We run several warehouses where people with hand trucks move pallets between packing lines and storage. We want a driverless, laser-navigated pallet truck to take over these runs, and our own mechanics will look after it.

1. It carries 1,000 kg on 1200 x 800 mm pallets to EN 13698-1, entered from the short side, with the load centre 600 mm from the fork heel. The openings are 100 mm high and 227.5 mm wide, one each side of a 145 mm block.
2. Within 4 s of the lift starting, the pallet's feet are at least 35 mm off the floor.
3. Loaded, it drives at 1.2 m/s and turns on the spot in a 2.0 m aisle.
4. Floors are dry, dusty concrete with humps and hollows of 10 mm under the truck's length, and 3% ramps. The drive must keep its grip.
5. It parks under conveyors: at most 400 mm high and 700 mm wide. A mezzanine limits the empty truck to 220 kg.
6. One charge lasts 8 hours, with a quarter of that time spent driving loaded.
7. It charges itself at our docks, made for 51.2 V batteries. The docks touch two flat contacts on the centreline, 70 and 90 mm above the floor, at least 75 mm wide. Their infrared beacon is 88 mm to the truck's left, 72 mm up.
8. People share the aisles. It must stop for anyone in its path, in both directions.
9. After a breakdown, two people can lower the load and roll the truck aside.
10. Our mechanics change a worn drive wheel in half a shift with hand tools.
11. We need 300 a year at a middle price; repair cost counts as much as purchase price. The maker is a truck builder with fabrication, machining, casting, forging, moulding and electronics suppliers in reach.

**Design reasoning**

## What the pallet and the aisle fix

The forks are 1200 x 185 mm and 570 mm over both. That leaves 27.5 mm beside the middle block and 15 mm at the outside. Their top lies at 92 mm, 8 mm under the pallet's boards. A 50 mm lift therefore raises the feet by 42 mm.

I allow 190 kg for the truck, so 1,190 kg rolls. On a 3% ramp, with 2% rolling resistance, it needs 1,190 x 9.81 x 0.05 = 584 N.

## Where the wheels go

| Layout | At the brief's limits | Result |
|---|---|---|
| Mast and counterweight | With the axle at the heel and the body's centre 600 mm behind it, the body weighs 1,000 kg | Fails 220 kg |
| Steered drive in the head, fixed rollers at the tips | Turns about the rollers; the head sweeps a 2.7 m circle | Fails 2.0 m |
| Two drives under the head, castors at the tips | The pallet's far corners sweep 2.7 m | Fails 2.0 m |
| A drive in each fork, 600 mm from the heel | Turns about the pallet's centre; the head sweeps 1.75 m | Chosen |

With the axle in mid-fork, the head and the tips both need swivel castors. Fixed tip rollers would scrub sideways in every turn.

## Keeping the drive wheels loaded

With drive wheels and castors all on one rigid frame, a 10 mm hollow would leave a drive wheel hanging. Instead, each leg has a rocker with the drive wheel 130 mm ahead of its pivot and the tip castor 355 mm behind. By leverage the wheel takes about 355/485 = 73% of the pivot's load on any floor within the rocker's swing of 2 degrees either way; the castor's 35 mm trail shifts that by 2% as it swivels. That swing follows 12 mm of hump or hollow. There are no springs, so grip grows with the load and shocks go straight into the frame.

With the truck's own weight I estimate 59% of the total on the drives, 21% on the tip castors and 20% on the head castors. The frame itself stands on four points. With a load on a twisted floor one head castor can lift, and then:

- the other head castor carries 238 kg (rated 300);
- one rocker pivot carries half of everything, 5.8 kN;
- its drive wheel carries about 4.3 kN;
- its tip castor carries at most 595 x 130/450 = 172 kg (rated 250);
- the other drive wheel keeps 73% of 357 kg, about 2.6 kN.

## Fitting a drive into a fork

Motor and reducer are 240 mm long and the rails are 154 mm apart, so they lie along the leg and turn the wheel through a bevel pair. The ratio is 5 x 27/15 = 9. The motor's 2.39 N m gives 21.5 N m, of which I count 20 at the wheel. Two 80 mm wheels then push 2 x 20/0.04 = 1,000 N. At the motor's rated 3,000 rpm the truck does 1.4 m/s.

The motor occupies the line of the rocker's pivot. A through shaft can't pass, so two short trunnions carry each rocker. The stop shaft crosses behind the motor, in slots in the rocker arms.

The price of this drive is ground clearance: 8 mm under the gear housing, against 14 mm under the legs.

## Raising 500 kg a side

An upright cylinder has only 73 mm between floor clearance and deck, too little for its base, piston and 50 mm of stroke. So the cylinder lies along the leg and turns a crank, and a tie bar turns a second one. The arms are 50 mm to the deck and 35 mm to the cylinder.

- Force: 517 kg with the deck x 9.81 x 50/35 = 7.2 kN.
- Pressure: 7,250 N/(0.95 x 804 mm²) = 9.5 MPa, so about 100 bar with bush friction. The pump holds 120 and the relief valve opens at 160.
- Time: 1.35 l/min into two 32 mm bores gives 14 mm/s, or 2.5 s for 35 mm.

Electric screws would need two more motors, drives and brakes. One pump with a gear flow divider feeds both cylinders. A counterbalance valve in each cylinder's base holds the deck if a hose bursts.

## Frame, decks and how each piece is made

The leg bends most at the rear crank, 270 mm from the rocker's pivot. Its two 8 x 69 mm rails have 12,700 mm³, so 5,840 N x 270 mm/12,700 = 124 MPa against a yield of 355. The deck overhangs its rear pins by 697 mm under 4.09 N/mm: 993 N m/16,000 mm³ = 62 MPa.

At 300 a year, laser-cut plate needs no tooling and design changes cost little. Only the tyre has a mould.

| Pieces | Material | Process, and what it asks |
|---|---|---|
| Rails, floors, walls, gussets | S355, 5 to 10 mm | Laser and weld; bush seats reamed in line afterwards |
| Decks and noses | S355 in cold-forming quality (S355MC), 5 mm | Laser and fold, inside radius 5 |
| Crank arms, tie bars, saddles, rocker arms | S355, 8 and 12 mm | Laser; bush seats reamed after welding, the bar's in a jig |
| Pivot shafts, axles | 42CrMo4 | Turned and ground; the shafts hard chromed |
| Trunnions | Stainless 303 | Turned in one chucking, then drilled |
| Gear housings | Aluminium 6061 | Milled; a casting would still need every bore machined |
| Wheels | C45 hub, TPU tyre | Turned, overmoulded; the crown is the mould's draft |
| Skirt | S235, 3 mm | Laser and fold |
| Cover, wing lids | DC01, 1.5 mm | Laser, fold, weld |
| Charging contacts | Brass in an acetal block | Sawn; milled |
| Electronics plate | Aluminium 6061 | Laser; dowel holes reamed, dowel slot milled |

The main bought parts are the motors, reducers, bevel gears, bearings, castors, cylinders, power pack, battery, lidar, servo drives, computer and safety relay.

## The head and its lines

The battery stands between two walls in the middle, the servo drives and computer in the left wing and the hydraulics in the right. Motor cables and hoses run along the outer ledge of each leg's belly plate, sensor cables along the inner one. Nothing electrical is fixed to the moving decks.

The lidar stands on top, ahead of two switch towers. They hide about 96 degrees behind it, so range sensors in the fork tips watch that way.

After a breakdown the cover stays on, because a load hides its rear screws. A rubber plug in its right front corner pulls out by hand, and a lever through the 60 mm opening works the hand pump. The opening lies 65 mm ahead of the pump, so a 12 mm lever can swing 20 degrees either way. Without current the reversing valve stands at lowering. The cylinders' rod sides then take 2 x 490 mm² x 35 mm = 34 cm³, or 35 strokes of 1 cm³.

A flat battery can't feed the brake release key, so a socket below the key takes a portable 24 V battery. With the load set down, the truck rolls on a level floor at 190 x 9.81 x 0.02 = 37 N plus the drag of its motors. Each warehouse gets a lever and a portable battery.

## Putting together and taking apart

Weld each cylinder-anchor box and ream it before the rails close it in. Then weld the frame, ream the pivots in line and coat it. Fit cranks and cylinders from above, rockers from below, trunnions from the sides, then the decks. Fill the head from the bottom up, and close it with skirt, cover and top panel.

To change a drive wheel, raise the truck, remove four deck screws and lift off the deck. Unplug the motor, free its cables from their tie, draw the stop shaft and trunnions, and lower the rocker. Take out the axle's end screw and washer, which stands in the rocker arm. The drive module then comes off its six screws, and its axle is drawn outward to free the wheel.

## Check against the brief

| Need | Verdict |
|---|---|
| 1,000 kg, pallet fit | Fit met: 92 mm in 100. Static load met in rails, decks, cylinders and castors; braking, cranks, pins, welds and tyres to be tested |
| Feet 35 mm clear in 4 s | Met at the heel: 42 mm, 2.5 s. The sag at the fork tips under load is to be tested |
| 1.2 m/s loaded | Met: 1.4 m/s at rated motor speed |
| Turn in 2.0 m | Circle met, 1.75 m. Torque to be tested: I estimate 44 N m a wheel while the castors swing round, against a 50 N m peak |
| 10 mm floor, 3% ramp | Swing and push met with a load: 12 mm; 1,000 N against 584. For grip, the lighter drive wheel needs a friction of 292/2,560 = 0.11 on the ramp, and about 1,100/2,560 = 0.43 at the 44 N m estimated for turning on the spot; what the tyre gives on dusty concrete is to be measured. Empty, the weight lies nearer the head, and on a twisted floor one drive wheel can go light: to be tested |
| 400 x 700 mm | Met: 343 high, 628 wide with the side key in |
| 220 kg | Met on the 190 kg estimate; to be weighed |
| 8 hours | To be tested: 51.2 V x 30 Ah allows 192 W on average |
| Docks | Met: contacts 88 mm wide at 70 and 90 mm; receiver at 88 and 72 mm |
| Stop for people | Missed for low obstacles: the lidar looks out above 260 mm, and the head has no low scanner or bumper. A person lying ahead isn't seen. Missed behind too: the tip sensors sit 385 mm apart, and their narrow view leaves gaps across an 800 mm pallet |
| Breakdown | To be tested: 35 strokes lower the load, and 37 N plus the motors' drag rolls the truck. Two people must try it with the truck's own battery unplugged |
| Wheel change in half a shift | To be tested |
| Middle price, repair cost | Not costed: purchase price, spare parts and repair hours must be worked out before release |

Two changes must be made before the truck is released to work among people. The model still lacks both:

1. Build a safety scanner low into the head's front, to stop the truck for a person lying anywhere in its path. It needs room near the charging contacts, and adds to price and power draw.
2. Watch the pallet's full width behind with safety-rated sensors, and test their view with and without a load. Only the fork tips see past a load, so check first that the sensors fit there.

design.py (build123d, millimetres) builds the pieces and their assembly, and ends with product, the parts list, where each made piece names the folder of its shop programs. Its other words: bodies: what moves as one, the first standing still; joins: how the copies of a body hold; joints: a tree, each at 0 in the pose drawn; stops: copies that meet at the end of a range; loops: pins that close a linkage; couples: gears, screws, belts and cables; rolls: how it runs on the floor; cables: drawn only; order: each copy with the way it comes from, and how far; show: about six seconds of the product at work; along: threaded on before the wire is fixed; carries: the load of its use; yearly: how many are made in a year; spec: the ratings, loads, sizes and flows of such a product; drives: what moves each axis; tools: tool points with their payload. Part 1 of 4:

FILE: design.py
"""Low mastless pallet robot for 1000 kg: a welded U-frame with a rocker in each leg that carries a drive wheel and the tip castor
and over each leg a deck that a hydraulic cylinder lifts on two cranks.

x runs across, y toward the fork tips with 0 at the fork heel, z up from the floor. The robot's left is +x.
"""
import math

from build123d import *


# Forks; 570 over both suits the 1200 x 800 pallet of EN 13698-1
FORK_L, FORK_W, FORK_SPAN = 1200, 185, 570
FORK_TOP, BELLY = 92, 14
TRACK = FORK_SPAN - FORK_W
LEGS = (TRACK / 2, -TRACK / 2)
TIP_RISE_Y, TIP_BELLY = 1065, 22  # the lower edge rises to the tips, to clear the foot of a ramp
DECK_T, DECK_R, DECK_GAP = 5, 5, 2
DECK_END, DECK_UNDER = DECK_GAP + FORK_L, FORK_TOP - DECK_T
NOSE_L, NOSE_ANGLE = 65, 30
NOSE_HALF = FORK_W / 2 - NOSE_L * math.tan(math.radians(NOSE_ANGLE))
FLANGE_END = DECK_END - NOSE_L - DECK_T * math.sin(math.radians(NOSE_ANGLE))
NOSE_SLOT_W, NOSE_SLOT_TOP = 40, 72  # the tip sensor looks through it
FORK_LAMP_Y, FORK_LAMP_Z, FORK_LAMP_L, FORK_LAMP_PITCH, FORK_LENS_L, FORK_LAMP_T = 990, 24, 130, 116, 96, 4

# Head
HEAD_W, HEAD_L, HEAD_TOP, FRONT_W = 600, 260, 260, 320
CORNER_ANGLE, WING_SLOPE, WING_X = 24, 4, 162
COVER_T, COVER_R, COVER_BOTTOM = 1.5, 3, 100
NOTCH_TOP, NOTCH_TOP_Y, NOTCH_BOTTOM_Y = 197, -65, -82
COVER_FRONT_SCREWS = [(side * 143, 110) for side in (1, -1)]
COVER_REAR_SCREWS = [(side * 230, 222) for side in (1, -1)]
WINDOW_Y, WINDOW_Z, WINDOW_L, WINDOW_H, WINDOW_LAP = -145, 190, 66, 38, 6
SIDE_SWITCH_D, SIDE_SWITCH_PITCH, SIDE_KEY_OUT = 19, 32, 28
RELEASE_SOCKET_Z, RELEASE_SOCKET_L = 145, 28
PUMP_OPENING_D, PUMP_OPENING_AT, PUMP_OPENING_Z = 60, 57, 170  # in the right corner face, ahead of the hand pump
RIB_L, RIB_W, RIB_H, RIB_AT, GASKET_W, GASKET_H = 230, 15, 6.8, (4, -130), 9, 6
SPEAKER_X, SPEAKER_Y, SPEAKER_D = 212, -162, 57
GRILLE_HOLE, GRILLE_PITCH, GRILLE_RINGS = 3, 7.5, 3
SKIRT_T, SKIRT_R, SKIRT_INSET, SKIRT_TOP = 3, 3, 2, 120
SKIRT_EAR_Y, SKIRT_EAR_TOP = -92, 206
SKIRT_SCREWS_Y, SKIRT_SCREW_Z, BOSS_D = (-40, -135), 50, 24
LENS_START, LENS_END_Y, LENS_Z, LENS_H, LENS_T, LENS_INSET = 54, -165, 83, 10, 6, 1
LAMP_AT, LAMP_Z, LAMP_STANDOFF = 95, 82, 10
LAMP_BOARD, LAMP_HOLES, LAMP_WIRE_Y = (96, 30), [(-42, -10), (42, -10)], 11
LED_COUNT, LED_PITCH, LED_Y = 6, 15, 6
BAR_L, BAR_H, BAR_D, CHARGE_Z, BAR_PITCH, BAR_SCREWS_X = 88, 8, 12, 80, 20, (-18, 18)
BLOCK_NOSE, BLOCK_FLANGE, BLOCK_FLANGE_T, BLOCK_R, BLOCK_SCREWS_X = (106, 36), (136, 44), 6, 4, (-61, 61)
TERMINAL_HOLE, TERMINAL_D, TERMINAL_HEAD_D, TERMINAL_HEAD_T = 8, 7.8, 11, 2
DOCK_X, DOCK_Z, DOCK_SLOT, DOCK_SCREWS_Z = 88, 72, (8, 36), (-25, 25)

# Top panel and sensor cluster
PANEL_T, PANEL_GAP, PANEL_SCREW_X = 2, 0.5, 140
LIDAR_Y, LIDAR_D, LIDAR_WINDOW_H, LIDAR_PITCH = -180, 66, 42, 48
COLLAR_SCREW_X = 52
LIDAR_COLLAR_D, COLLAR_EAR_R, COLLAR_T, COLLAR_SEAL_T = 82, 8, 4, 2
TOWER_X, TOWER_Y, TOWER_W, TOWER_L, TOWER_H, TOWER_WALL, TOWER_R = 65, -54, 60, 80, 50, 2, 4
TOWER_TOP = HEAD_TOP + TOWER_H + PANEL_T
PANEL_HOLE, BUTTON_HOLE, SWITCH_OFFSET = 22.3, 16.2, 18  # IEC 60947-5-1 panel holes
VISOR_W, VISOR_FRONT, VISOR_TOP, VISOR_T, VISOR_R = 84, -222, 308, 4, 6
VISOR_REAR, VISOR_STEP = TOWER_Y + TOWER_L / 2 - TOWER_R, TOWER_Y - TOWER_L / 2 - 2
CAMERA_Y, CAMERA_D, GROMMET_HOLE = -48, 34, 14
AERIAL_X, AERIAL_Y, AERIAL_H = 49, -125, 80

# Frame
RAIL_T, PLATE_T, LEG_W = 8, 10, 170
LEG_IN = LEG_W - 2 * RAIL_T
RAIL_FRONT, RAIL_END, RAIL_TOP = -170, 1130, 83
UNDER_PLATES = RAIL_TOP - PLATE_T
BAY_HALF = TRACK / 2 - LEG_W / 2
BAY_FLOOR, BASE_T = 24, 6
BAY_TOP, BAY_NOTCH_Z, BAY_NOTCH_Y = 203, (95, 150), -31
COVER_SHIM = 1  # the cover drops over the frame with this play; a washer at each rear screw takes it up
BULKHEAD_REAR = -COVER_T - COVER_SHIM
BULKHEAD_Y, BULKHEAD_HALF, BULKHEAD_TOP = BULKHEAD_REAR - PLATE_T, 294, 244
WALL_FRONT = -HEAD_L + COVER_T + SKIRT_T
WALL_Y, WALL_HALF, WALL_TOP = WALL_FRONT + RAIL_T, 153, HEAD_TOP - PANEL_T
GUSSET_FRONT, GUSSET_TOP, GUSSET_FLAT = -150, 235, 40
FLOOR_FRONT, FLOOR_REAR = -190, -40
RAM_PLATE_YS, TIE_PLATE_YS, TIE_PLATE_T = (115, 245), (705, 765), 6
BELLY_YS, BELLY_T, BELLY_WINDOWS, LEDGE_W = (-25, 550), 5, ((0, 110), (345, 530)), 18
TIP_PLATE_YS, TIP_PLATE_Z, TIP_TONGUE = (1095, 1185), 66, 60

# Sensors and cable ways in a leg; here x counts from the leg's middle toward the outside
UP_SENSOR_AT, DOWN_SENSOR_AT, SENSOR_L, SENSOR_GAP = (135, 57), (-28, 150), 36, 2
JUNCTION, JUNCTION_AT, JUNCTION_PITCH = (22, 70, 24), (-65, 165), 50
CLIP_YS, CABLE_CLIP_Z, CABLE_CLIP_D, STEM_HOLE, STEM_DEPTH = (600, 820, 900), 78, 10, 5, 6
CABLE_TIE_YS, MOTOR_TIE_AT, MOTOR_TIE_X = (25, 440), (60.5, 20), 66
GLIDE_YS, GLIDE_Z, GLIDE_D, GLIDE_T = (100, 865), 73, 12, 2
LAMP_LEAD_Y, LAMP_LEAD_HOLE = 1032, 10
TIP_SENSOR_Y, TIP_SENSOR, TIP_SCREWS_X = 1172, (36, 24, 24), (-11, 11)
PALLET_SWITCH_Z = 82  # it faces the pallet's middle block, lowered and lifted

# Castors: wheel, gap between the wheels, plate, screw pitch
HEAD_CASTOR, HEAD_CASTOR_Y = (60, 14, (100, 100), (76, 76)), -105
TIP_CASTOR, TIP_CASTOR_Y = (50, 10, (92, 74), (74, 56)), 1085
CASTOR_WHEEL_W, CASTOR_CROWN, CASTOR_TRAIL, CASTOR_AXLE, CASTOR_PLATE_T, CASTOR_HEAD = 24, 1.2, 35, 12, 4, 13

# Lift; a crank's origin is its pivot, and it swings as far above the level as below
CRANK_YS, CRANK_Z, CRANK_SWING = (40, 460), 62, 30
LIFT_ARM, DRIVE_ARM, ARM_X, ARM_T, ARM_HUB_R, LIFT_EYE_R, DRIVE_EYE_R = 50, 35, 39, 12, 23, 14, 13
CYLINDER_STROKE = round(2 * DRIVE_ARM * math.sin(math.radians(CRANK_SWING)))
TUBE_D, TUBE_L, SHAFT_SCREW_X, SHAFT_GROOVE_D, SHAFT_GROOVE_W = 32, 135, 24, 14.5, 7
PIN_BORE, PIN_D, PIN_HOLE = 16, 15.97, 16.25  # in a bush; the pin or shaft; in a lug or tie arm
CHROME_UM = 10
SHAFT_D = round(PIN_D - 2 * CHROME_UM / 1000, 2)  # as ground; its hard chrome brings it to the size of the pins
BUSH_D, BUSH_PRESS, PIVOT_FLANGE, PIVOT_BOSS_D = 18, 0.05, (24, 1), 36
CHEEK_T, CHEEK_GAP = 8, ARM_T + 2
FORK_END_W = CHEEK_GAP + 2 * CHEEK_T
PIN_HEAD, PIN_L, PIN_GROOVE_AT, PIN_GROOVE_D, PIN_GROOVE_W = (21, 3), FORK_END_W + 3.5, FORK_END_W + 0.4, 15.2, 1.1  # DIN 471
SADDLE_W, SADDLE_L, SADDLE_T, LUG_W, DECK_SCREW_X = 144, 36, 12, 32, 62
TIE_SHANK, RAM_LUG_FRONT = 14, 165
CYLINDER_L, CYLINDER_TILT, CYLINDER_D, CYLINDER_BORE, CYLINDER_ROD = 215, 6, 42, 32, 20
BARREL_YS, VALVE_END, BORE_START, PISTON_L, PORT_YS, PORT_L = (28, 161), 76, 72, 24, (40, 64), 10  # from its rear pin

# Rocker; its pivot and its stop lie at the axle's height
DRIVE_Y, ROCKER_Y, STOP_Y, ROCK = 600, 730, 960, 2
ROCKER_TOP, ROCKER_EDGE = 66, [(559, 9), (690, 9), (740, BELLY), (975, BELLY), (1030, 40), (1070, 48)]
SEAT_Z, SEAT_YS, SEAT_HALF, SEAT_TAIL = TIP_CASTOR[0] + CASTOR_HEAD, (1015, 1123), 71, (47, 1090)
TRUNNION_BORE, TRUNNION_D, TRUNNION_PCD, SPIGOT_HOLE, SPIGOT_D, SPIGOT_L = 30, 29.95, 19, 10, 9.98, 7
ROCKER_BUSH_D, ROCKER_BUSH_L, ROCKER_FLANGE, AXLE_WAY_D = 34, 7, (42, 2), 30

# Drive module; its origin is the axle in the leg's middle, x points to the outside, and the motor lies behind, tilted up
WHEEL_D, WHEEL_W, TYRE_T, TYRE_CROWN, MODULE_TILT = 80, 56, 6, 0.6, 1.5
AXLE_Z = WHEEL_D / 2
BOX_HALF, BOX_FRONT, BOX_BACK, BOX_H, CHEEK_H = 66.5, -38, 70, 62, 52
BOX_SCREWS, BOX_THREAD = [(-29, 16), (-29, -16), (57, 0)], 17
INNER_BEARING, OUTER_BEARING = (17, 22.8, 35, 10), (20, 27, 42, 12)  # 6003 and 6004: bore, inner ring, outside, width
SHOULDER_D, SHOULDER_T, ROOM_W, ROOM_H, ROOM_R, ROOM_BACK = 31, 2, 40, 58, 8.5, 30
SLEEVE, LIP_SEAL, LIP_SQUEEZE = (22, 28, 30), (40, 7), 0.45
CROWN_BACK = ROOM_W / 2 + SHOULDER_T
GEAR_X = -BOX_HALF + INNER_BEARING[3] + CROWN_BACK
POCKET_XS, POCKET_BACK, POCKET_R = (GEAR_X + ROOM_W / 2 + LIP_SEAL[1], BOX_HALF - OUTER_BEARING[3]), 45, 6.5
HUB_X, HUB_BORE, HUB_LEAD = GEAR_X + SLEEVE[2], SLEEVE[0], 0.3
AXLE_END, AXLE_SEAT_D, AXLE_THREAD, END_WASHER = BOX_HALF - 0.3, 21.97, 14, (22, 5)
CROWN_KEY, WHEEL_KEY, PINION_KEY = (5, 20, 3, 2.3), (6, 32, 3.5, 2.8), (5, 25, 3, 2.3)  # DIN 6885: width, length, depth in the shaft and in the hub
AXLE_KEYS = [(CROWN_KEY, GEAR_X - CROWN_BACK / 2, INNER_BEARING[0]), (WHEEL_KEY, HUB_X + WHEEL_W / 2, HUB_BORE)]  # key, middle, shaft
LID, LID_T, LID_X, LID_PITCH, LID_THREAD = (59, 61), 3, -35.5, 49, 8
BEVEL_MODULE, CROWN_TEETH, PINION_TEETH, BEVEL_FACE, BEVEL_BACKLASH, PLANETARY_RATIO = 2, 27, 15, 9, 0.24, 5
PINION_BACK, PINION_HUB_D, PINION_SHANK_D, PINION_SHANK_L, PINION_WAY_D = 31, 24, 14, 30, 36
OUTPUT_D, OUTPUT_COLLAR_D, OUTPUT_COLLAR_L, REDUCER_NOSE_D = 25, 28, 10, 35  # the reducer's hollow shaft, and the nose that bears it
OUTPUT_END, PINION_KEY_FLOOR = BOX_BACK - PINION_BACK, PINION_SHANK_D / 2 - PINION_KEY[2]
PINION_KEY_AT, PINION_SCREW_AT = PINION_BACK + PINION_SHANK_L / 2, OUTPUT_END - OUTPUT_COLLAR_L / 2  # from the pinion's apex; from the reducer's face
SERVO_FLANGE, SERVO_PILOT, SERVO_PCD, SERVO_SHAFT, PILOT_DEPTH = 60, 50, 70, 14, 3.5  # 60 mm servo flange
REDUCER_L, MOTOR_FLANGE_T, MOTOR_SECTIONS, TIE_THREAD = 55, 8, (112, 40, 25), 19  # stator, brake, encoder
MOTOR_KEY, PLUG_REACH, MOTOR_PLUG, ENCODER_PLUG = (5, 16, 3, 2.3), 41, (18, 95), (13, 158)  # plugs: diameter, mouth behind the flange

# Inside the head
BATTERY, BATTERY_Y, BATTERY_PLUG_X = (211, 176, 172), -126, 80
STRAP_XS, STRAP_W, STRAP_T, STRAP_FOOT, STRAP_SCREW = (40, -40), 30, 3, 23, 14
PAD_L, PAD_T, PAD_SQUEEZED = 160, 3, 2
STRAP_SPAN, STRAP_H = BATTERY[1] + 1, BATTERY[2] + PAD_SQUEEZED
SHELF_T, SHELF_HALF, SHELF_REAR, SHELF_SCREWS_Y, PLUG_OPENING = 6, 120, -36, (-235, -48), (48, 48)
DOWEL_D, DOWEL_L, DOWEL_DEPTH, SHELF_DOWEL_Y = 4, 12, 8, -165
DOWEL_SLOT = (6, 4.04)  # of two dowels, one locates in a reamed hole, and the other clocks in a slot that points at it
SHELF_TOP = BAY_TOP + SHELF_T
LIDAR_BRACKET, LIDAR_BRACKET_T, LIDAR_BRACKET_R, LIDAR_BRACKET_PITCH = (90, 80), 8, 5, (78, 66)
BOARD_T, IO_BOARD, IO_AT, IO_PITCH, IO_STANDOFF = 1.6, (130, 84), (-42, -87), (122, 76), 8
IO_PLUGS = {name: ((dx * IO_BOARD[0] / 2 if dx else along, dy * IO_BOARD[1] / 2 if dy else along), (dx, dy)) for (dx, dy), edge in {
    (0, 1): {"right leg": -42, "battery": -18, "dock": 4, "pallet": 22, "left leg": 42}, (0, -1): {"supply": -36, "right lamp": -8, "left lamp": 48},
    (1, 0): {"safety": 14, "computer": -14}, (-1, 0): {"valve": -20, "pump": -3}}.items() for name, along in edge.items()}  # mouth, way out
TAB_T, TAB_L = 3, 12  # mounting tabs of the bought boxes
SERVO_DRIVE, SERVO_DRIVE_XS, WING_Y = (34, 118, 100), (140, 182), -115
DRIVE_PLUG_YS = (-45, -13, 23)  # signals, supply, motor
COMPUTER, COMPUTER_X = (46, 118, 112), 232
CONVERTER, CONVERTER_AT = (56, 80, 30), (-78, -191)
SAFETY_RELAY, SAFETY_AT = (56, 100, 32), (76, -100)
CONTACTOR, CONTACTOR_AT = (44, 44, 48), (-219, 64)  # these three hang on the left bay wall, at (y, z)
FUSE, FUSE_AT = (24, 60, 26), (-232, 150)
BRANCH_FUSES, BRANCH_AT = (28, 50, 56), (-203, 160)
STUD_OUT, STUD_PITCH, STUD_L = (14.5, 36.5), 32, 10
MANIFOLD, MANIFOLD_AT, MANIFOLD_PITCH, PUMP_MOTOR_X = (140, 80, 40), (-TRACK / 2, -145), (127, 68), -32.5
DIVIDER, DIVIDER_AT, DIVIDER_PITCH, DIVIDER_PORT_Z = (40, 96, 46), (-208, -80), 24, 21

# Screws: pitch; cap head and key; button head, its height and key
PITCH = {3: 0.5, 4: 0.7, 5: 0.8, 6: 1, 8: 1.25}
CAP = {3: (5.5, 2.5), 4: (7, 3), 5: (8.5, 4), 6: (10, 5)}
BUTTON = {3: (5.7, 1.65, 2), 4: (7.6, 2.2, 2.5), 5: (9.5, 2.75, 3), 6: (10.5, 3.3, 4), 8: (14, 4.4, 5)}
CLEAR = {3: 3.4, 4: 4.5, 5: 5.5, 6: 6.6, 8: 9}
SUNK_HEAD, CAP_BORE = {6: 13.44, 8: 17.92}, (8, 4.5)  # ISO 10642; counterbore for ISO 4762 M4
EDGE_THREAD, BAR_THREAD, LEAD_IN = 10, 7, 0.5

UP, DOWN = (Align.CENTER, Align.CENTER, Align.MIN), (Align.CENTER, Align.CENTER, Align.MAX)
CUT = Mode.SUBTRACT


def grid(across, along, at=(0, 0)):
    return [(at[0] + i * across / 2, at[1] + j * along / 2) for i in (1, -1) for j in (1, -1)]


def square_on(circle, at=(0, 0)):
    return grid(circle / math.sqrt(2), circle / math.sqrt(2), at)


def polar(reach, degrees):
    return reach * math.cos(math.radians(degrees)), reach * math.sin(math.radians(degrees))


def tab_holes(size, at=(0, 0), turned=False):
    reach = size[1] / 2 + TAB_L / 2
    return [(at[0] + side * reach * turned, at[1] + side * reach * (not turned)) for side in (1, -1)]


def facing(at, way, x=None):
    """A place whose z points that way."""
    return Plane(origin=at, z_dir=way, x_dir=x or ((0, 1, 0) if way[0] and not way[1] else (1, 0, 0))).location


def outline(inset, front_inset=None):
    """The left half of the head's plan, so far inside the cover's face: the front corner, then the side corner."""
    a = math.radians(CORNER_ANGLE)
    x, y = FRONT_W / 2 - inset * math.sin(a), -HEAD_L + inset * math.cos(a)
    front, side = -HEAD_L + (inset if front_inset is None else front_inset), HEAD_W / 2 - inset
    return (x + (front - y) / math.tan(a), front), (side, y + (side - x) * math.tan(a))


def on_corner(along, inset, z, side=1):
    """A point behind the slanted corner face, and the way that this face looks."""
    a = math.radians(CORNER_ANGLE)
    return (side * (FRONT_W / 2 + along * math.cos(a) - inset * math.sin(a)), -HEAD_L + along * math.sin(a) + inset * math.cos(a), z), (side * math.sin(a), -math.cos(a), 0)


def corner_place(along, inset, z, side):
    at, way = on_corner(along, inset, z, side)
    return facing(at, way, (-way[1], way[0], 0))


def lamp_place(side, inset):
    return corner_place(LAMP_AT, inset, LAMP_Z, side)


def both_sides(half):
    return [(-x, y) for x, y in reversed(half)] + list(half)


def strip(points, t, r):
    """The section of a bent sheet: the points run along one face, and the metal lies to their left."""
    ways = [(Vector(b) - Vector(a)).normalized() for a, b in zip(points, points[1:])]
    lefts = [Vector(-w.Y, w.X) for w in ways]
    other = [Vector(p) + (a + b) * (t / (1 + a.dot(b))) for p, a, b in zip(points, lefts[:1] + lefts, lefts + lefts[-1:])]
    with BuildSketch() as section:
        Polygon(*points, *[(p.X, p.Y) for p in reversed(other)], align=None)
        for k in range(1, len(points) - 1):
            outside, inside = (points[k], other[k])[:: 1 if ways[k - 1].cross(ways[k]).Z > 0 else -1]
            fillet(section.vertices().sort_by_distance(Vector(outside))[0], r + t)
            fillet(section.vertices().sort_by_distance(Vector(inside))[0], r)
    return section.sketch


def half_section(points):
    """The section of a turned piece, as (radius, z)."""
    with BuildSketch(Plane.XZ) as section:
        Polygon(*points, align=None)
    return section.sketch


def ring(bore, outside, height):
    with BuildPart() as part:
        Cylinder(outside / 2, height, align=UP)
        Cylinder(bore / 2, height, align=UP, mode=CUT)
    return part.part


def holes(points, d, mode=CUT):
    with Locations(*points):
        Circle(d / 2, mode=mode)


def blind_threads(places, m, depth):
    """Tapped holes into the faces at these places; the drill goes three pitches deeper."""
    with Locations(*places):
        Cylinder(m / 2, depth, align=DOWN, mode=CUT)
        Cylinder((m - PITCH[m]) / 2, depth + 3 * PITCH[m], align=DOWN, mode=CUT)


def countersinks(places, m, t):
    with Locations(*places):
        Cylinder(CLEAR[m] / 2, t, align=DOWN, mode=CUT)
        Cone(CLEAR[m] / 2, SUNK_HEAD[m] / 2, (SUNK_HEAD[m] - CLEAR[m]) / 2, align=DOWN, mode=CUT)


def seat_bore(place, d, depth):
    """A bore into the face at this place, with its lead-in."""
    with Locations(place):
        Cylinder(d / 2, depth, align=DOWN, mode=CUT)
        Cone(d / 2, d / 2 + LEAD_IN, LEAD_IN, align=DOWN, mode=CUT)


def across_leg(ys, half=LEG_IN / 2):
    return both_sides([(half, y) for y in ys])


def lever(hub_r, eye_r, eye):
    """A hub at the origin and an eye, with the web between them."""
    reach, heading = math.hypot(*eye), math.degrees(math.atan2(eye[1], eye[0]))
    flare = math.degrees(math.acos((hub_r - eye_r) / reach))
    Circle(hub_r)
    holes([eye], 2 * eye_r, Mode.ADD)
    Polygon(*[polar(hub_r, heading + side * flare) for side in (1, -1)], *[Vector(eye) + Vector(polar(eye_r, heading + side * flare)) for side in (-1, 1)], align=None)


def on_module(x, y, z):
    """A point of the drive module in its leg."""
    along, up = polar(1, MODULE_TILT)
    return x, DRIVE_Y + y * along - z * up, AXLE_Z + y * up + z * along


# The lift's pins, with the deck down: first from a crank's pivot, then in the leg
LIFT_EYE, TIE_EYE, DRIVE_EYE = polar(LIFT_ARM, -CRANK_SWING), polar(DRIVE_ARM, -90 - CRANK_SWING), polar(DRIVE_ARM, -90 - CRANK_SWING - CYLINDER_TILT)
LIFT_PINS, TIE_PINS = ([(y + eye[0], CRANK_Z + eye[1]) for y in CRANK_YS] for eye in (LIFT_EYE, TIE_EYE))
ROD_PIN = (CRANK_YS[1] + DRIVE_EYE[0], CRANK_Z + DRIVE_EYE[1])
ANCHOR_PIN = tuple(a + b for a, b in zip(ROD_PIN, polar(CYLINDER_L, 180 - CYLINDER_TILT)))
LUG_H = DECK_UNDER - SADDLE_T - LIFT_PINS[0][1]

# Hole patterns
PIVOTS, GLIDE_HOLES, CLIP_HOLES = [(y, CRANK_Z) for y in CRANK_YS], [(y, GLIDE_Z) for y in GLIDE_YS], [(y, CABLE_CLIP_Z) for y in CLIP_YS]
SADDLE_HOLES = [(side * DECK_SCREW_X, 0) for side in (1, -1)]
DECK_HOLES = [(x, y) for y, _ in LIFT_PINS for x, _ in SADDLE_HOLES]
JUNCTION_HOLES = [(JUNCTION_AT[0], JUNCTION_AT[1] + side * JUNCTION_PITCH / 2) for side in (1, -1)]
CABLE_TIE_HOLES = [(side * (LEG_IN - LEDGE_W) / 2, y) for side in (1, -1) for y in CABLE_TIE_YS]
FORK_LAMP_HOLES = [(FORK_LAMP_Y + side * FORK_LAMP_PITCH / 2, FORK_LAMP_Z) for side in (1, -1)]
TIP_CASTOR_HOLES, TIP_SENSOR_HOLES = grid(*TIP_CASTOR[3], (0, TIP_CASTOR_Y)), [(x, TIP_SENSOR_Y) for x in TIP_SCREWS_X]
HEAD_CASTOR_HOLES = {side: grid(*HEAD_CASTOR[3], (side * TRACK / 2, HEAD_CASTOR_Y)) for side in (1, -1)}
TRUNNION_HOLES, ROCKER_SCREWS = [polar(TRUNNION_PCD / 2, 120 * k) for k in range(3)], [on_module(0, *at)[1:] for at in BOX_SCREWS]
ROCKER_THREADS = [(ROCKER_Y + y, AXLE_Z + z) for y, z in TRUNNION_HOLES]
LID_HOLES, TIE_HOLES = grid(LID_PITCH, LID_PITCH), square_on(SERVO_PCD)
DRIVE_FLOOR_HOLES = [hole for x in SERVO_DRIVE_XS for hole in tab_holes(SERVO_DRIVE, (x, WING_Y))] + tab_holes(COMPUTER, (COMPUTER_X, WING_Y))
MANIFOLD_HOLES, DIVIDER_HOLES = grid(*MANIFOLD_PITCH, MANIFOLD_AT), tab_holes(DIVIDER, DIVIDER_AT, True)
STRAP_HOLES = [(x, BATTERY_Y + side * (STRAP_SPAN / 2 + STRAP_SCREW)) for x in STRAP_XS for side in (1, -1)]
SHELF_HOLES, SHELF_DOWELS = ([(side * (BAY_HALF + RAIL_T / 2), y) for side in (1, -1) for y in ys] for ys in (SHELF_SCREWS_Y, [SHELF_DOWEL_Y]))
UNIT_HOLES = tab_holes(CONVERTER, CONVERTER_AT) + tab_holes(SAFETY_RELAY, SAFETY_AT)
SWITCHGEAR_HOLES = tab_holes(CONTACTOR, CONTACTOR_AT) + tab_holes(FUSE, FUSE_AT) + tab_holes(BRANCH_FUSES, BRANCH_AT)
BRACKET_HOLES, IO_HOLES = grid(*LIDAR_BRACKET_PITCH, (0, LIDAR_Y)), grid(*IO_PITCH, IO_AT)
BRACKET_DOWELS, COLLAR_HOLES = ([(side * x, 0) for side in (1, -1)] for x in (LIDAR_BRACKET_PITCH[0] / 2, COLLAR_SCREW_X))
LIDAR_DOWELS = [(x, LIDAR_Y) for x, _ in BRACKET_DOWELS]
PLATE_DOWELS = SHELF_DOWELS[:1] + LIDAR_DOWELS
WALL_TOP_HOLES, BULKHEAD_TOP_HOLES = ([(side * PANEL_SCREW_X, y) for side in (1, -1)] for y in (WALL_FRONT + RAIL_T / 2, BULKHEAD_Y + PLATE_T / 2))
BLOCK_HOLES, DOCK_HOLES = [(x, CHARGE_Z) for x in BLOCK_SCREWS_X], [(DOCK_X, DOCK_Z + z) for z in DOCK_SCREWS_Z]
BAR_ROWS = (BAR_PITCH / 2, -BAR_PITCH / 2)
BAR_HOLES = [(x, y) for y in BAR_ROWS for x in BAR_SCREWS_X]
BLOCK_NOSE_T = WALL_Y + HEAD_L - COVER_T
BOSS_L = HEAD_W / 2 - SKIRT_INSET - SKIRT_T - TRACK / 2 - LEG_W / 2
TRUNNION_L = LEG_W / 2 - BOX_HALF - RAIL_T


# The welded frame

def make_leg_rail():
    with BuildPart() as rail:
        with BuildSketch(Plane.YZ):
            Polygon((RAIL_FRONT, BELLY), (TIP_RISE_Y, BELLY), (RAIL_END, TIP_BELLY), (RAIL_END, RAIL_TOP), (RAIL_FRONT, RAIL_TOP), align=None)
            holes(PIVOTS, BUSH_D)
            holes([(ROCKER_Y, AXLE_Z)], ROCKER_BUSH_D)
            holes([(STOP_Y, AXLE_Z)], PIN_BORE)
            holes(FORK_LAMP_HOLES, 4)
            holes([(LAMP_LEAD_Y, FORK_LAMP_Z)], LAMP_LEAD_HOLE)
            holes([UP_SENSOR_AT], 8)
            holes(CLIP_HOLES + GLIDE_HOLES, STEM_HOLE)
        extrude(amount=RAIL_T / 2, both=True)
        with Locations((0, STOP_Y, BELLY)):
            Cylinder(2, AXLE_Z - BELLY, align=UP, mode=CUT)  # for the stop shaft's set screw
    return rail.part


def make_pivot_boss():
    """Doubles the rail where a crank's bush sits; both are reamed in line after welding."""
    return ring(BUSH_D, PIVOT_BOSS_D, RAIL_T)


def make_ram_plate():
    """With the belly plate it closes a leg to a box, in which the cylinder is anchored; turned over, it is the other leg's."""
    with BuildPart() as plate:
        with BuildSketch():
            Polygon(*across_leg(RAM_PLATE_YS), align=None)
            holes([DOWN_SENSOR_AT], 8)
            holes(JUNCTION_HOLES, CLEAR[4])
        extrude(amount=PLATE_T / 2, both=True)
    return plate.part


def make_ram_lug():
    floor, rear = BELLY + BELLY_T, ANCHOR_PIN[0] + LIFT_EYE_R
    with BuildPart() as lug:
        with BuildSketch(Plane.YZ):
            Polygon((RAM_LUG_FRONT, floor), (rear, floor), (rear, UNDER_PLATES), (RAM_LUG_FRONT, UNDER_PLATES), align=None)
            holes([ANCHOR_PIN], BUSH_D)
        extrude(amount=ARM_T / 2, both=True)
    return lug.part


def make_tie_plate():
    """Ties a leg's rails together over the rocker's pivot."""
    with BuildPart() as plate:
        with BuildSketch():
            Polygon(*across_leg(TIE_PLATE_YS), align=None)
        extrude(amount=-TIE_PLATE_T)
    return plate.part


def make_belly_plate():
    """The cranks swing through its windows; cables and hoses lie on the ledges beside them."""
    with BuildPart() as plate:
        with BuildSketch():
            Polygon(*across_leg(BELLY_YS), align=None)
            for front, rear in BELLY_WINDOWS:
                with Locations((0, (front + rear) / 2)):
                    RectangleRounded(LEG_IN - 2 * LEDGE_W, rear - front, 5, mode=CUT)
            holes(CABLE_TIE_HOLES, STEM_HOLE)
        extrude(amount=BELLY_T)
    return plate.part


def make_tip_plate():
    """The castor's seat rocks in its notch."""
    front, end = TIP_PLATE_YS
    with BuildPart() as plate:
        with BuildSketch():
            Polygon(*both_sides([(LEG_IN / 2, front), (LEG_IN / 2, RAIL_END + RAIL_T), (TIP_TONGUE / 2, end)]), align=None)
            with Locations((0, front)):
                RectangleRounded(2 * SEAT_TAIL[0] + 10, 2 * (SEAT_YS[1] + 6 - front), 5, mode=CUT)
            holes(TIP_SENSOR_HOLES, CLEAR[4])
        extrude(amount=RAIL_T)
    return plate.part


def wing_floor(side, threads):
    """The floor of a wing of the head, with a castor under it; threads: (holes, M)."""
    inner, outer = TRACK / 2 - LEG_IN / 2, TRACK / 2 + LEG_IN / 2
    with BuildPart() as floor:
        with BuildSketch():
            Polygon(*[(side * x, y) for x, y in ((inner, FLOOR_FRONT), (outer - 20, FLOOR_FRONT), (outer, FLOOR_FRONT + 2), (outer, FLOOR_REAR), (inner, FLOOR_REAR))], align=None)
            for points, m in [(HEAD_CASTOR_HOLES[side], 8), *threads]:
                holes(points, m)
        extrude(amount=PLATE_T)
    return floor.part


def make_drive_floor():
    return wing_floor(1, [(DRIVE_FLOOR_HOLES, 4)])


def make_pump_floor():
    return wing_floor(-1, [(MANIFOLD_HOLES, 5), (DIVIDER_HOLES, 4)])


def make_base_plate():
    """It is set up between the walls and welded from below, so the battery stands on a flat floor."""
    with BuildPart() as plate:
        with BuildSketch():
            Polygon(*both_sides([(BAY_HALF, WALL_Y), (BAY_HALF, BULKHEAD_Y)]), align=None)
            holes(STRAP_HOLES, 5)
        extrude(amount=BASE_T)
    return plate.part


def make_bulkhead():
    """Stands across both legs; cables and hoses pass under it."""
    crown = FRONT_W / 2 - 2
    with BuildPart() as wall:
        with BuildSketch(Plane.XZ):
            Polygon(*both_sides([(BULKHEAD_HALF, BELLY), (BULKHEAD_HALF, BULKHEAD_TOP), (crown, BULKHEAD_TOP), (crown, WALL_TOP)]), align=None)
            with Locations(*[(x, BELLY) for x in LEGS]):
                Rectangle(LEG_W + 0.4, 2 * (RAIL_TOP - BELLY), mode=CUT)
            holes(COVER_REAR_SCREWS, 5)
            holes([(0, PALLET_SWITCH_Z)], 12)
        extrude(amount=PLATE_T)
        blind_threads([(x, -PLATE_T / 2, WALL_TOP) for x, _ in BULKHEAD_TOP_HOLES], 4, EDGE_THREAD)
    return wall.part


def make_front_wall():
    with BuildPart() as wall:
        with BuildSketch(Plane.XZ):
            Polygon(*both_sides([(WALL_HALF, BELLY), (WALL_HALF, WALL_TOP)]), align=None)
            with Locations((0, CHARGE_Z)):
                RectangleRounded(BLOCK_NOSE[0] + 0.6, BLOCK_NOSE[1] + 0.6, BLOCK_R, mode=CUT)
            with Locations((DOCK_X, DOCK_Z)):
                RectangleRounded(DOCK_SLOT[0] + 2, DOCK_SLOT[1] + 2, 3, mode=CUT)
            holes(COVER_FRONT_SCREWS, 5)
            holes(BLOCK_HOLES + DOCK_HOLES, 4)
        extrude(amount=RAIL_T)
        blind_threads([(x, -RAIL_T / 2, WALL_TOP) for x, _ in WALL_TOP_HOLES], 4, EDGE_THREAD)
    return wall.part


def make_bay_wall():
    """Side of the battery bay and inner root gusset; the notch lets cables and hoses cross the head."""
    low, high = BAY_NOTCH_Z
    with BuildPart() as wall:
        with BuildSketch(Plane.YZ) as face:
            Polygon((WALL_Y, BELLY), (RAIL_FRONT, BELLY), (RAIL_FRONT, RAIL_TOP), (BULKHEAD_Y, RAIL_TOP), (BULKHEAD_Y, low), (BAY_NOTCH_Y, low),
                    (BAY_NOTCH_Y, high), (BULKHEAD_Y, high), (BULKHEAD_Y, BAY_TOP), (WALL_Y, BAY_TOP), align=None)
            fillet([v for v in face.vertices() if abs(v.X - BAY_NOTCH_Y) < 0.01], 4)
            holes(SWITCHGEAR_HOLES, 4)
        extrude(amount=RAIL_T / 2, both=True)
        blind_threads([(0, y, BAY_TOP) for y in SHELF_SCREWS_Y], 4, EDGE_THREAD)
        with Locations((0, SHELF_DOWEL_Y, BAY_TOP)):
            Cylinder(DOWEL_D / 2, DOWEL_DEPTH, align=DOWN, mode=CUT)
    return wall.part


def make_root_gusset():
    with BuildPart() as gusset:
        with BuildSketch(Plane.YZ):
            Polygon((GUSSET_FRONT, RAIL_TOP), (BULKHEAD_Y, RAIL_TOP), (BULKHEAD_Y, GUSSET_TOP), (BULKHEAD_Y - GUSSET_FLAT, GUSSET_TOP), (GUSSET_FRONT, RAIL_TOP + 15), align=None)
        extrude(amount=RAIL_T / 2, both=True)
    return gusset.part


def make_skirt_boss():
    with BuildPart() as boss:
        Cylinder(BOSS_D / 2, BOSS_L, align=UP)
        chamfer(boss.edges().group_by(Axis.Z)[-1], LEAD_IN)
        Cylinder(3, BOSS_L, align=UP, mode=CUT)
    return boss.part


# The decks

def make_deck():
    half, flat = FORK_W / 2, FORK_W / 2 - DECK_T - DECK_R
    a = math.radians(NOSE_ANGLE)
    tip_y = DECK_END - DECK_T - 0.2
    tip_x = NOSE_HALF - (DECK_T + 0.2) * (1 / math.cos(a) - math.tan(a))
    with BuildPart() as deck:
        channel = strip([(half, BELLY), (half, FORK_TOP), (-half, FORK_TOP), (-half, BELLY)], DECK_T, DECK_R)
        extrude(Plane.XZ.offset(-FLANGE_END) * channel, amount=FLANGE_END - DECK_GAP)
        with BuildSketch(Plane.XY.offset(DECK_UNDER)) as tongue:
            Polygon(*both_sides([(flat, FLANGE_END), (flat, tip_y - (flat - tip_x) / math.tan(a)), (tip_x, tip_y)]), align=None)
            fillet(tongue.vertices().group_by(Axis.Y)[-1], DECK_R)
        extrude(amount=DECK_T)
        with BuildSketch(Plane.YZ):
            with Locations((FORK_LAMP_Y, BELLY)):
                RectangleRounded(FORK_LAMP_L + 16, 2 * (FORK_LAMP_Z + 9 - BELLY), 4)
            Polygon((TIP_RISE_Y, BELLY), (FLANGE_END, BELLY), (FLANGE_END, TIP_BELLY), align=None)
        extrude(amount=FORK_W, both=True, mode=CUT)
        countersinks([(x, y, FORK_TOP) for x, y in DECK_HOLES], 6, DECK_T)
    return deck.part


def make_deck_nose():
    half = FORK_W / 2
    with BuildPart() as nose:
        plan = strip([(half, DECK_END - NOSE_L), (NOSE_HALF, DECK_END), (-NOSE_HALF, DECK_END), (-half, DECK_END - NOSE_L)], DECK_T, DECK_R)
        extrude(Plane.XY.offset(TIP_BELLY) * plan, amount=FORK_TOP - TIP_BELLY)
        with BuildSketch(Plane.XZ.offset(-DECK_END)):
            with Locations((0, BELLY)):
                RectangleRounded(NOSE_SLOT_W, 2 * (NOSE_SLOT_TOP - BELLY), 5)
        extrude(amount=DECK_T, mode=CUT)
    return nose.part


# The lift

def make_crank_tube():
    """Its axis is z; a set screw holds the pivot shaft in it."""
    with BuildPart() as tube:
        Cylinder(TUBE_D / 2, TUBE_L)
        chamfer(tube.edges().filter_by(GeomType.CIRCLE), LEAD_IN)
        Cylinder(PIN_BORE / 2, TUBE_L, mode=CUT)
        with Locations(facing((-TUBE_D / 2, 0, SHAFT_SCREW_X), (-1, 0, 0))):
            Cylinder(3, TUBE_D / 2, align=DOWN, mode=CUT)
    return tube.part


def crank_plate(t, eye_hole, *eyes):
    """An arm that is welded onto a crank's tube; eyes: (place, radius)."""
    with BuildPart() as arm:
        with BuildSketch(Plane.YZ) as face:
            for eye, r in eyes:
                lever(ARM_HUB_R, r, eye)
            if len(eyes) > 1:
                fillet(face.vertices().sort_by_distance((Vector(eyes[0][0]) + Vector(eyes[1][0])) / 2)[0], 10)
            holes([(0, 0)], TUBE_D + 0.3)
            holes([eye for eye, _ in eyes], eye_hole)
        extrude(amount=t / 2, both=True)
    return arm.part


def make_lift_arm():
    return crank_plate(ARM_T, BUSH_D, (LIFT_EYE, LIFT_EYE_R))


def make_bell_arm():
    """The cylinder pushes its short leg, 35 mm for 50 mm of lift."""
    return crank_plate(ARM_T, BUSH_D, (LIFT_EYE, LIFT_EYE_R), (DRIVE_EYE, DRIVE_EYE_R))


def make_tie_arm():
    """Two of them are the fork for the tie bar."""
    return crank_plate(CHEEK_T, PIN_HOLE, (TIE_EYE, DRIVE_EYE_R))


def make_tie_bar():
    """Its origin is its front pin."""
    pins = [(0, 0), (CRANK_YS[1] - CRANK_YS[0], 0)]
    with BuildPart() as bar:
        with BuildSketch(Plane.YZ) as face:
            Rectangle(pins[1][0], TIE_SHANK, align=(Align.MIN, Align.CENTER))
            holes(pins, 2 * DRIVE_EYE_R, Mode.ADD)
            fillet([v for v in face.vertices() if abs(abs(v.Y) - TIE_SHANK / 2) < 0.01], 20)
            holes(pins, BUSH_D)
        extrude(amount=ARM_T / 2, both=True)
    return bar.part


def make_pivot_shaft():
    """A crank turns with it, held by a set screw in either groove; a third shaft in each leg is the rocker's stop."""
    with BuildPart() as shaft:
        Cylinder(SHAFT_D / 2, LEG_W)
        chamfer(shaft.edges().filter_by(GeomType.CIRCLE), 2 * LEAD_IN)
        with Locations((0, 0, SHAFT_SCREW_X), (0, 0, -SHAFT_SCREW_X)):
            Cylinder(PIN_D, SHAFT_GROOVE_W, mode=CUT)
            Cylinder(SHAFT_GROOVE_D / 2, SHAFT_GROOVE_W)
    return shaft.part


def make_saddle():
    """Takes the load from the deck close to its flanges."""
    with BuildPart() as saddle:
        with BuildSketch():
            RectangleRounded(SADDLE_W, SADDLE_L, 3)
            holes(SADDLE_HOLES, 6)
        extrude(amount=SADDLE_T)
    return saddle.part


def make_saddle_lug():
    """Its origin is its pin. The play in the hole takes up what the deck's pitch differs from the cranks'."""
    with BuildPart() as lug:
        with BuildSketch(Plane.YZ):
            Polygon(*both_sides([(LIFT_EYE_R, 0), (LUG_W / 2, LUG_H)]), align=None)
            Circle(LIFT_EYE_R)
            holes([(0, 0)], PIN_HOLE)
        extrude(amount=CHEEK_T / 2, both=True)
    return lug.part


# The rocker

def make_left_rocker_arm():
    """The gear housing is screwed between the two arms. The stop shaft stands in the slot, whose ends meet it at the end of the swing."""
    (front, _), (end, _) = ROCKER_EDGE[0], ROCKER_EDGE[-1]
    travel = (STOP_Y - ROCKER_Y) * math.tan(math.radians(ROCK))
    with BuildPart() as arm:
        with BuildSketch(Plane.YZ.offset(BOX_HALF)) as face:
            Polygon(*ROCKER_EDGE, (end, SEAT_Z), (SEAT_YS[0], SEAT_Z), (SEAT_YS[0], ROCKER_TOP), (front, ROCKER_TOP), align=None)
            fillet(face.vertices().group_by(Axis.X)[0], 5)
            with Locations((STOP_Y, AXLE_Z)):
                SlotOverall(2 * travel + PIN_D, PIN_BORE + 2, rotation=90, mode=CUT)
            holes([(DRIVE_Y, AXLE_Z)], AXLE_WAY_D)
            holes([(ROCKER_Y, AXLE_Z)], SPIGOT_HOLE)
            holes(ROCKER_THREADS, 4)
        extrude(amount=RAIL_T)
        countersinks([facing((BOX_HALF + RAIL_T, y, z), (1, 0, 0)) for y, z in ROCKER_SCREWS], 8, RAIL_T)
    return arm.part


def make_right_rocker_arm():
    return mirror(make_left_rocker_arm(), Plane.YZ)


def make_castor_seat():
    (front, end), (tail, waist) = SEAT_YS, SEAT_TAIL
    with BuildPart() as seat:
        with BuildSketch():
            Polygon(*both_sides([(SEAT_HALF, front), (SEAT_HALF, ROCKER_EDGE[-1][0]), (tail, waist), (tail, end)]), align=None)
            holes(TIP_CASTOR_HOLES, 8)
        extrude(amount=RAIL_T)
    return seat.part


def trunnion_outside():
    r, spigot, c = TRUNNION_D / 2, SPIGOT_D / 2, LEAD_IN
    return [(spigot - c, -SPIGOT_L), (spigot, c - SPIGOT_L), (spigot, 0), (r - c, 0), (r, c), (r, TRUNNION_L)]


def make_trunnion():
    """It goes in through the rail's bush; its spigot takes the shear."""
    with BuildPart() as trunnion:
        revolve(half_section([(0, -SPIGOT_L), *trunnion_outside(), (0, TRUNNION_L)]), Axis.Z)
        with Locations(*[(x, y, TRUNNION_L) for x, y in TRUNNION_HOLES]):
            CounterBoreHole(CLEAR[4] / 2, CAP_BORE[0] / 2, CAP_BORE[1], TRUNNION_L)
    return trunnion.part

# The drive module

def make_gear_housing():
    """A fork round the wheel, with the bevel pair in its inner leg; turned over, it is the other side's."""
    front, back = facing((LID_X, BOX_FRONT, 0), (0, -1, 0)), facing((GEAR_X, BOX_BACK, 0), (0, 1, 0))
    wall = BOX_HALF - POCKET_XS[1]
    with BuildPart() as housing:
        with BuildSketch():
            Polygon(*across_leg((BOX_FRONT, BOX_BACK), BOX_HALF), align=None)
            with Locations((sum(POCKET_XS) / 2, BOX_FRONT)):
                RectangleRounded(POCKET_XS[1] - POCKET_XS[0], 2 * (POCKET_BACK - BOX_FRONT), POCKET_R, mode=CUT)
        extrude(amount=BOX_H / 2, both=True)
        for side in (1, -1):  # the motor's cables pass over the outer leg
            with Locations((BOX_HALF, 0, side * BOX_H / 2)):
                Box(2 * wall, 2 * BOX_BACK, BOX_H - CHEEK_H, mode=CUT)
            with Locations((*MOTOR_TIE_AT, side * CHEEK_H / 2)):
                Cylinder(STEM_HOLE / 2, 2 * STEM_DEPTH, mode=CUT)
        with BuildSketch(Plane.XZ.offset(-ROOM_BACK)):
            with Locations((GEAR_X, 0)):
                RectangleRounded(ROOM_W, ROOM_H, ROOM_R)
        extrude(amount=ROOM_BACK - BOX_FRONT, mode=CUT)
        seat_bore(facing((BOX_HALF, 0, 0), (1, 0, 0)), OUTER_BEARING[2], wall)
        seat_bore(facing((POCKET_XS[0], 0, 0), (1, 0, 0)), LIP_SEAL[0], LIP_SEAL[1])
        seat_bore(facing((-BOX_HALF, 0, 0), (-1, 0, 0)), INNER_BEARING[2], INNER_BEARING[3])
        seat_bore(facing((-BOX_HALF, 0, 0), (-1, 0, 0)), SHOULDER_D, wall)
        seat_bore(back, SERVO_PILOT, PILOT_DEPTH)
        seat_bore(back, PINION_WAY_D, BOX_BACK - ROOM_BACK)
        blind_threads([facing((side * BOX_HALF, y, z), (side, 0, 0)) for side in (1, -1) for y, z in BOX_SCREWS], 8, BOX_THREAD)
        blind_threads([back * Pos(*at) for at in TIE_HOLES], 5, TIE_THREAD)
        blind_threads([front * Pos(*at) for at in LID_HOLES], 3, LID_THREAD)
    return housing.part


def make_gear_lid():
    """It goes on with liquid gasket."""
    with BuildPart() as lid:
        with BuildSketch():
            RectangleRounded(*LID, 3)
            holes(LID_HOLES, CLEAR[3])
        extrude(amount=LID_T)
    return lid.part


def axle_profile(side):
    """From the outer (1) or the inner (-1) end of the axle to the top of its collar, as (radius, z)."""
    journal, seat, collar, c = (OUTER_BEARING if side > 0 else INNER_BEARING)[0] / 2, AXLE_SEAT_D / 2, OUTER_BEARING[1] / 2, LEAD_IN
    end = [(journal - c, side * AXLE_END), (journal, side * (AXLE_END - c))]
    if side > 0:
        return [*end, (journal, POCKET_XS[1]), (collar, POCKET_XS[1])]
    return [*end, (journal, GEAR_X + 1), (seat - c, GEAR_X + 1), (seat, GEAR_X + 1 + c), (seat, HUB_X + WHEEL_W), (collar, HUB_X + WHEEL_W)]


def make_axle():
    """Its end screw draws bearing, crown gear, sleeve and wheel against the collar."""
    with BuildPart() as axle:
        revolve(half_section([(0, AXLE_END), *axle_profile(1), *reversed(axle_profile(-1)), (0, -AXLE_END)]), Axis.Z)
        for (width, length, depth, _), z, d in AXLE_KEYS:
            with BuildSketch(Plane.YZ.offset(d / 2 - depth)):
                with Locations((0, z)):
                    SlotOverall(length, width, rotation=90)
            extrude(amount=width, mode=CUT)
        blind_threads([facing((0, 0, -AXLE_END), (0, 0, -1))], 6, AXLE_THREAD)
    return axle.part


def make_end_washer():
    d, t = END_WASHER
    with BuildPart() as washer:
        Cylinder(d / 2, t, align=UP)
        chamfer(washer.edges().group_by(Axis.Z)[-1], LEAD_IN)
        countersinks([(0, 0, t)], 6, t)
    return washer.part


def keyway(shaft, key, length):
    with Locations((0, 0, 0)):
        Box(shaft / 2 + key[3], key[0], 2 * length, align=(Align.MIN, Align.CENTER, Align.CENTER), mode=CUT)


def make_wheel_hub():
    r, hole, c = WHEEL_D / 2 - TYRE_T, HUB_BORE / 2, HUB_LEAD
    with BuildPart() as hub:
        revolve(half_section([(hole, c), (hole + c, 0), (r, 0), (r, WHEEL_W), (hole + c, WHEEL_W), (hole, WHEEL_W - c)]), Axis.Z)
        keyway(HUB_BORE, WHEEL_KEY, WHEEL_W)
    return hub.part


def make_tyre():
    """Polyurethane, moulded onto the hub; the crown is the mould's draft."""
    r = WHEEL_D / 2
    with BuildPart() as tyre:
        revolve(half_section([(r - TYRE_T, 0), (r - TYRE_CROWN - 1, 0), (r - TYRE_CROWN, 1), (r, WHEEL_W / 2), (r - TYRE_CROWN, WHEEL_W - 1),
                              (r - TYRE_CROWN - 1, WHEEL_W), (r - TYRE_T, WHEEL_W)]), Axis.Z)
    return tyre.part


# Covers

def lens_line(inset, more):
    """The corner light runs along the slanted face and round onto the side."""
    corner = outline(inset)[1]
    return [on_corner(LENS_START - more, inset, 0)[0][:2], corner, (corner[0], LENS_END_Y + more)]


def make_skirt():
    front, corner = outline(SKIRT_INSET, COVER_T)
    with BuildPart() as skirt:
        plan = strip(both_sides([front, corner, (corner[0], -COVER_T - COVER_R)]), SKIRT_T, SKIRT_R)
        extrude(Plane.XY.offset(BELLY) * plan, amount=SKIRT_EAR_TOP - BELLY)
        with Locations((0, SKIRT_EAR_Y, SKIRT_TOP)):  # the ears that stay show in the cover's notches
            Box(HEAD_W, HEAD_L, HEAD_TOP, align=(Align.CENTER, Align.MAX, Align.MIN), mode=CUT)
        slot = Plane.XY.offset(LENS_Z) * strip(lens_line(0, 0.3), 2 * LENS_T, 1)
        for place in (Location(), Location((0, 0, 2 * LENS_Z + LENS_H + 0.3), (0, 180, 0))):
            extrude(place * slot, amount=LENS_H + 0.3, mode=CUT)
        with BuildSketch(Plane.XZ.offset(-front[1])):
            with Locations((0, CHARGE_Z)):
                RectangleRounded(BLOCK_NOSE[0] + 1, BLOCK_NOSE[1] + 1, BLOCK_R)
            with Locations((DOCK_X, DOCK_Z)):
                RectangleRounded(*DOCK_SLOT, 2)
            holes(COVER_FRONT_SCREWS, CLEAR[5] + 0.5, Mode.ADD)
        extrude(amount=-SKIRT_T, mode=CUT)
        with BuildSketch(Plane.YZ):
            holes([(y, SKIRT_SCREW_Z) for y in SKIRT_SCREWS_Y], CLEAR[6] + 0.4, Mode.ADD)
        extrude(amount=HEAD_W, both=True, mode=CUT)
        with Locations(*[lamp_place(side, SKIRT_INSET) * Pos(*at) for side in (1, -1) for at in LAMP_HOLES]):
            Cylinder(2.1, SKIRT_T, align=DOWN, mode=CUT)  # for clinch standoffs M3
    return skirt.part


def make_corner_lens():
    with BuildPart() as lens:
        extrude(strip(lens_line(LENS_INSET, 0), LENS_T, 1), amount=LENS_H)
    return lens.part


def make_cover():
    drop = (HEAD_W / 2 + 1 - WING_X) * math.tan(math.radians(WING_SLOPE))
    with BuildPart() as cover:
        plan = strip(both_sides([*outline(0), (HEAD_W / 2, 0), (WING_X, 0)]), COVER_T, COVER_R)
        extrude(Plane.XY.offset(COVER_BOTTOM) * plan, amount=HEAD_TOP - COVER_BOTTOM)
        with BuildSketch(Plane.XZ):
            Polygon((WING_X, HEAD_TOP), (HEAD_W / 2 + 1, HEAD_TOP - drop), (HEAD_W / 2 + 1, HEAD_TOP), align=None)
            mirror(about=Plane.YZ)
        extrude(amount=HEAD_L, both=True, mode=CUT)
        with BuildSketch(Plane.YZ) as notch:
            Polygon((NOTCH_BOTTOM_Y, COVER_BOTTOM), (1, COVER_BOTTOM), (1, NOTCH_TOP), (NOTCH_TOP_Y, NOTCH_TOP), align=None)
            fillet(notch.vertices().sort_by_distance((NOTCH_TOP_Y, NOTCH_TOP, 0))[0], 3)
        extrude(amount=HEAD_W, both=True, mode=CUT)
        with BuildSketch(Plane.YZ.offset(HEAD_W / 2)):
            with Locations((WINDOW_Y, WINDOW_Z)):
                RectangleRounded(WINDOW_L, WINDOW_H, 2)
            holes([(WINDOW_Y, RELEASE_SOCKET_Z)], SIDE_SWITCH_D + 0.2, Mode.ADD)
        extrude(amount=-COVER_T, mode=CUT)
        with Locations(corner_place(PUMP_OPENING_AT, 0, PUMP_OPENING_Z, -1)):
            Cylinder(PUMP_OPENING_D / 2, 4 * COVER_T, mode=CUT)  # for the hand pump's lever
        for y, points in ((-HEAD_L, COVER_FRONT_SCREWS), (-COVER_T, COVER_REAR_SCREWS)):
            with BuildSketch(Plane.XZ.offset(-y)):
                holes(points, CLEAR[5] + 0.5, Mode.ADD)
            extrude(amount=-COVER_T, mode=CUT)
    return cover.part


def make_wing_lid():
    """Its origin lies on its inner edge, in the middle of the sheet; turned over, it is the other wing's."""
    inset = COVER_T + 0.15
    front, corner = outline(inset)
    start = front[1] + (WING_X - front[0]) * math.tan(math.radians(CORNER_ANGLE))
    width = (corner[0] - WING_X) / math.cos(math.radians(WING_SLOPE))
    with BuildPart() as lid:
        with BuildSketch() as plan:
            Polygon((0, start), (width, corner[1]), (width, -inset), (0, -inset), align=None)
            fillet(plan.vertices().group_by(Axis.X)[-1], COVER_R)
            with Locations((SPEAKER_X - WING_X, SPEAKER_Y)):
                Circle(GRILLE_HOLE / 2, mode=CUT)
                for k in range(1, GRILLE_RINGS + 1):
                    with PolarLocations(k * GRILLE_PITCH, 6 * k):
                        Circle(GRILLE_HOLE / 2, mode=CUT)
        extrude(amount=COVER_T / 2, both=True)
    return lid.part


def make_wing_rib():
    """An angle under the free edge of a wing lid: it stiffens the lid, and its foot carries the top panel's gasket."""
    with BuildPart() as rib:
        extrude(Plane.XZ * strip([(-RIB_W, 0), (0, 0), (0, RIB_H)], COVER_T, COVER_T), amount=RIB_L / 2, both=True)
    return rib.part


def make_switch_panel():
    """Closes the opening in the cover's left side, and carries the power button and the brake release key."""
    with BuildPart() as panel:
        with BuildSketch():
            RectangleRounded(WINDOW_L + 2 * WINDOW_LAP, WINDOW_H + 2 * WINDOW_LAP, 3)
            holes([(side * SIDE_SWITCH_PITCH / 2, 0) for side in (1, -1)], SIDE_SWITCH_D + 0.2)
        extrude(amount=-PANEL_T)
    return panel.part


def make_top_panel():
    with BuildPart() as panel:
        with BuildSketch() as plan:
            Polygon(*both_sides([(WING_X - PANEL_GAP, -HEAD_L + COVER_T + PANEL_GAP), (WING_X - PANEL_GAP, 0)]), align=None)
            fillet(plan.vertices(), 3)
            holes([(0, LIDAR_Y)], LIDAR_D + 2)
            holes(WALL_TOP_HOLES + BULKHEAD_TOP_HOLES + [(x, LIDAR_Y) for x, _ in COLLAR_HOLES], CLEAR[4])
            holes([(side * AERIAL_X, AERIAL_Y) for side in (1, -1)], CLEAR[6])
            holes([(0, CAMERA_Y)], GROMMET_HOLE)
            with Locations((TOWER_X, TOWER_Y), (-TOWER_X, TOWER_Y)):
                RectangleRounded(TOWER_W - 12, TOWER_L - 10, 4, mode=CUT)
        extrude(amount=PANEL_T)
    return panel.part


def lidar_collar(opening, screw_hole, t):
    with BuildPart() as collar:
        with BuildSketch():
            for eye in COLLAR_HOLES:
                lever(LIDAR_COLLAR_D / 2, COLLAR_EAR_R, eye)
            holes([(0, 0)], opening)
            holes(COLLAR_HOLES, screw_hole)
        extrude(amount=t)
    return collar.part


def make_lidar_seal():
    """It hugs the lidar's foot, and closes the gap in the top panel."""
    return lidar_collar(LIDAR_D - 2 * LIP_SQUEEZE, CLEAR[4], COLLAR_SEAL_T)


def make_seal_plate():
    return lidar_collar(LIDAR_D + 4, 4, COLLAR_T)


def make_tower():
    with BuildPart() as tower:
        with BuildSketch():
            RectangleRounded(TOWER_W, TOWER_L, TOWER_R)
            RectangleRounded(TOWER_W - 2 * TOWER_WALL, TOWER_L - 2 * TOWER_WALL, TOWER_R - TOWER_WALL, mode=CUT)
        extrude(amount=TOWER_H)
    return tower.part


def tower_lid(openings):
    with BuildPart() as lid:
        with BuildSketch():
            RectangleRounded(TOWER_W, TOWER_L, TOWER_R)
            for y, d in openings:
                holes([(0, y)], d)
        extrude(amount=PANEL_T)
    return lid.part


def make_stop_lid():
    return tower_lid([(0, PANEL_HOLE)])


def make_switch_lid():
    return tower_lid([(SWITCH_OFFSET, PANEL_HOLE), (-SWITCH_OFFSET, BUTTON_HOLE)])


def make_visor():
    """Shields the lidar from above, and closes the gap between the towers."""
    neck = 2 * TOWER_X - TOWER_W
    with BuildPart() as visor:
        side = strip([(VISOR_REAR, HEAD_TOP), (VISOR_REAR, VISOR_TOP), (VISOR_STEP, VISOR_TOP)], VISOR_T, VISOR_R)
        extrude(Plane.YZ * side, amount=neck / 2, both=True)
        with BuildSketch(Plane.XY.offset(VISOR_TOP)) as plan:
            Polygon(*both_sides([(VISOR_W / 2, VISOR_FRONT), (VISOR_W / 2, VISOR_STEP)]), align=None)
            fillet(plan.vertices().group_by(Axis.Y)[0], 6)
        extrude(amount=-VISOR_T)
        with Locations((0, CAMERA_Y, VISOR_TOP)):
            Cylinder(6.2, VISOR_T, align=DOWN, mode=CUT)
    return visor.part
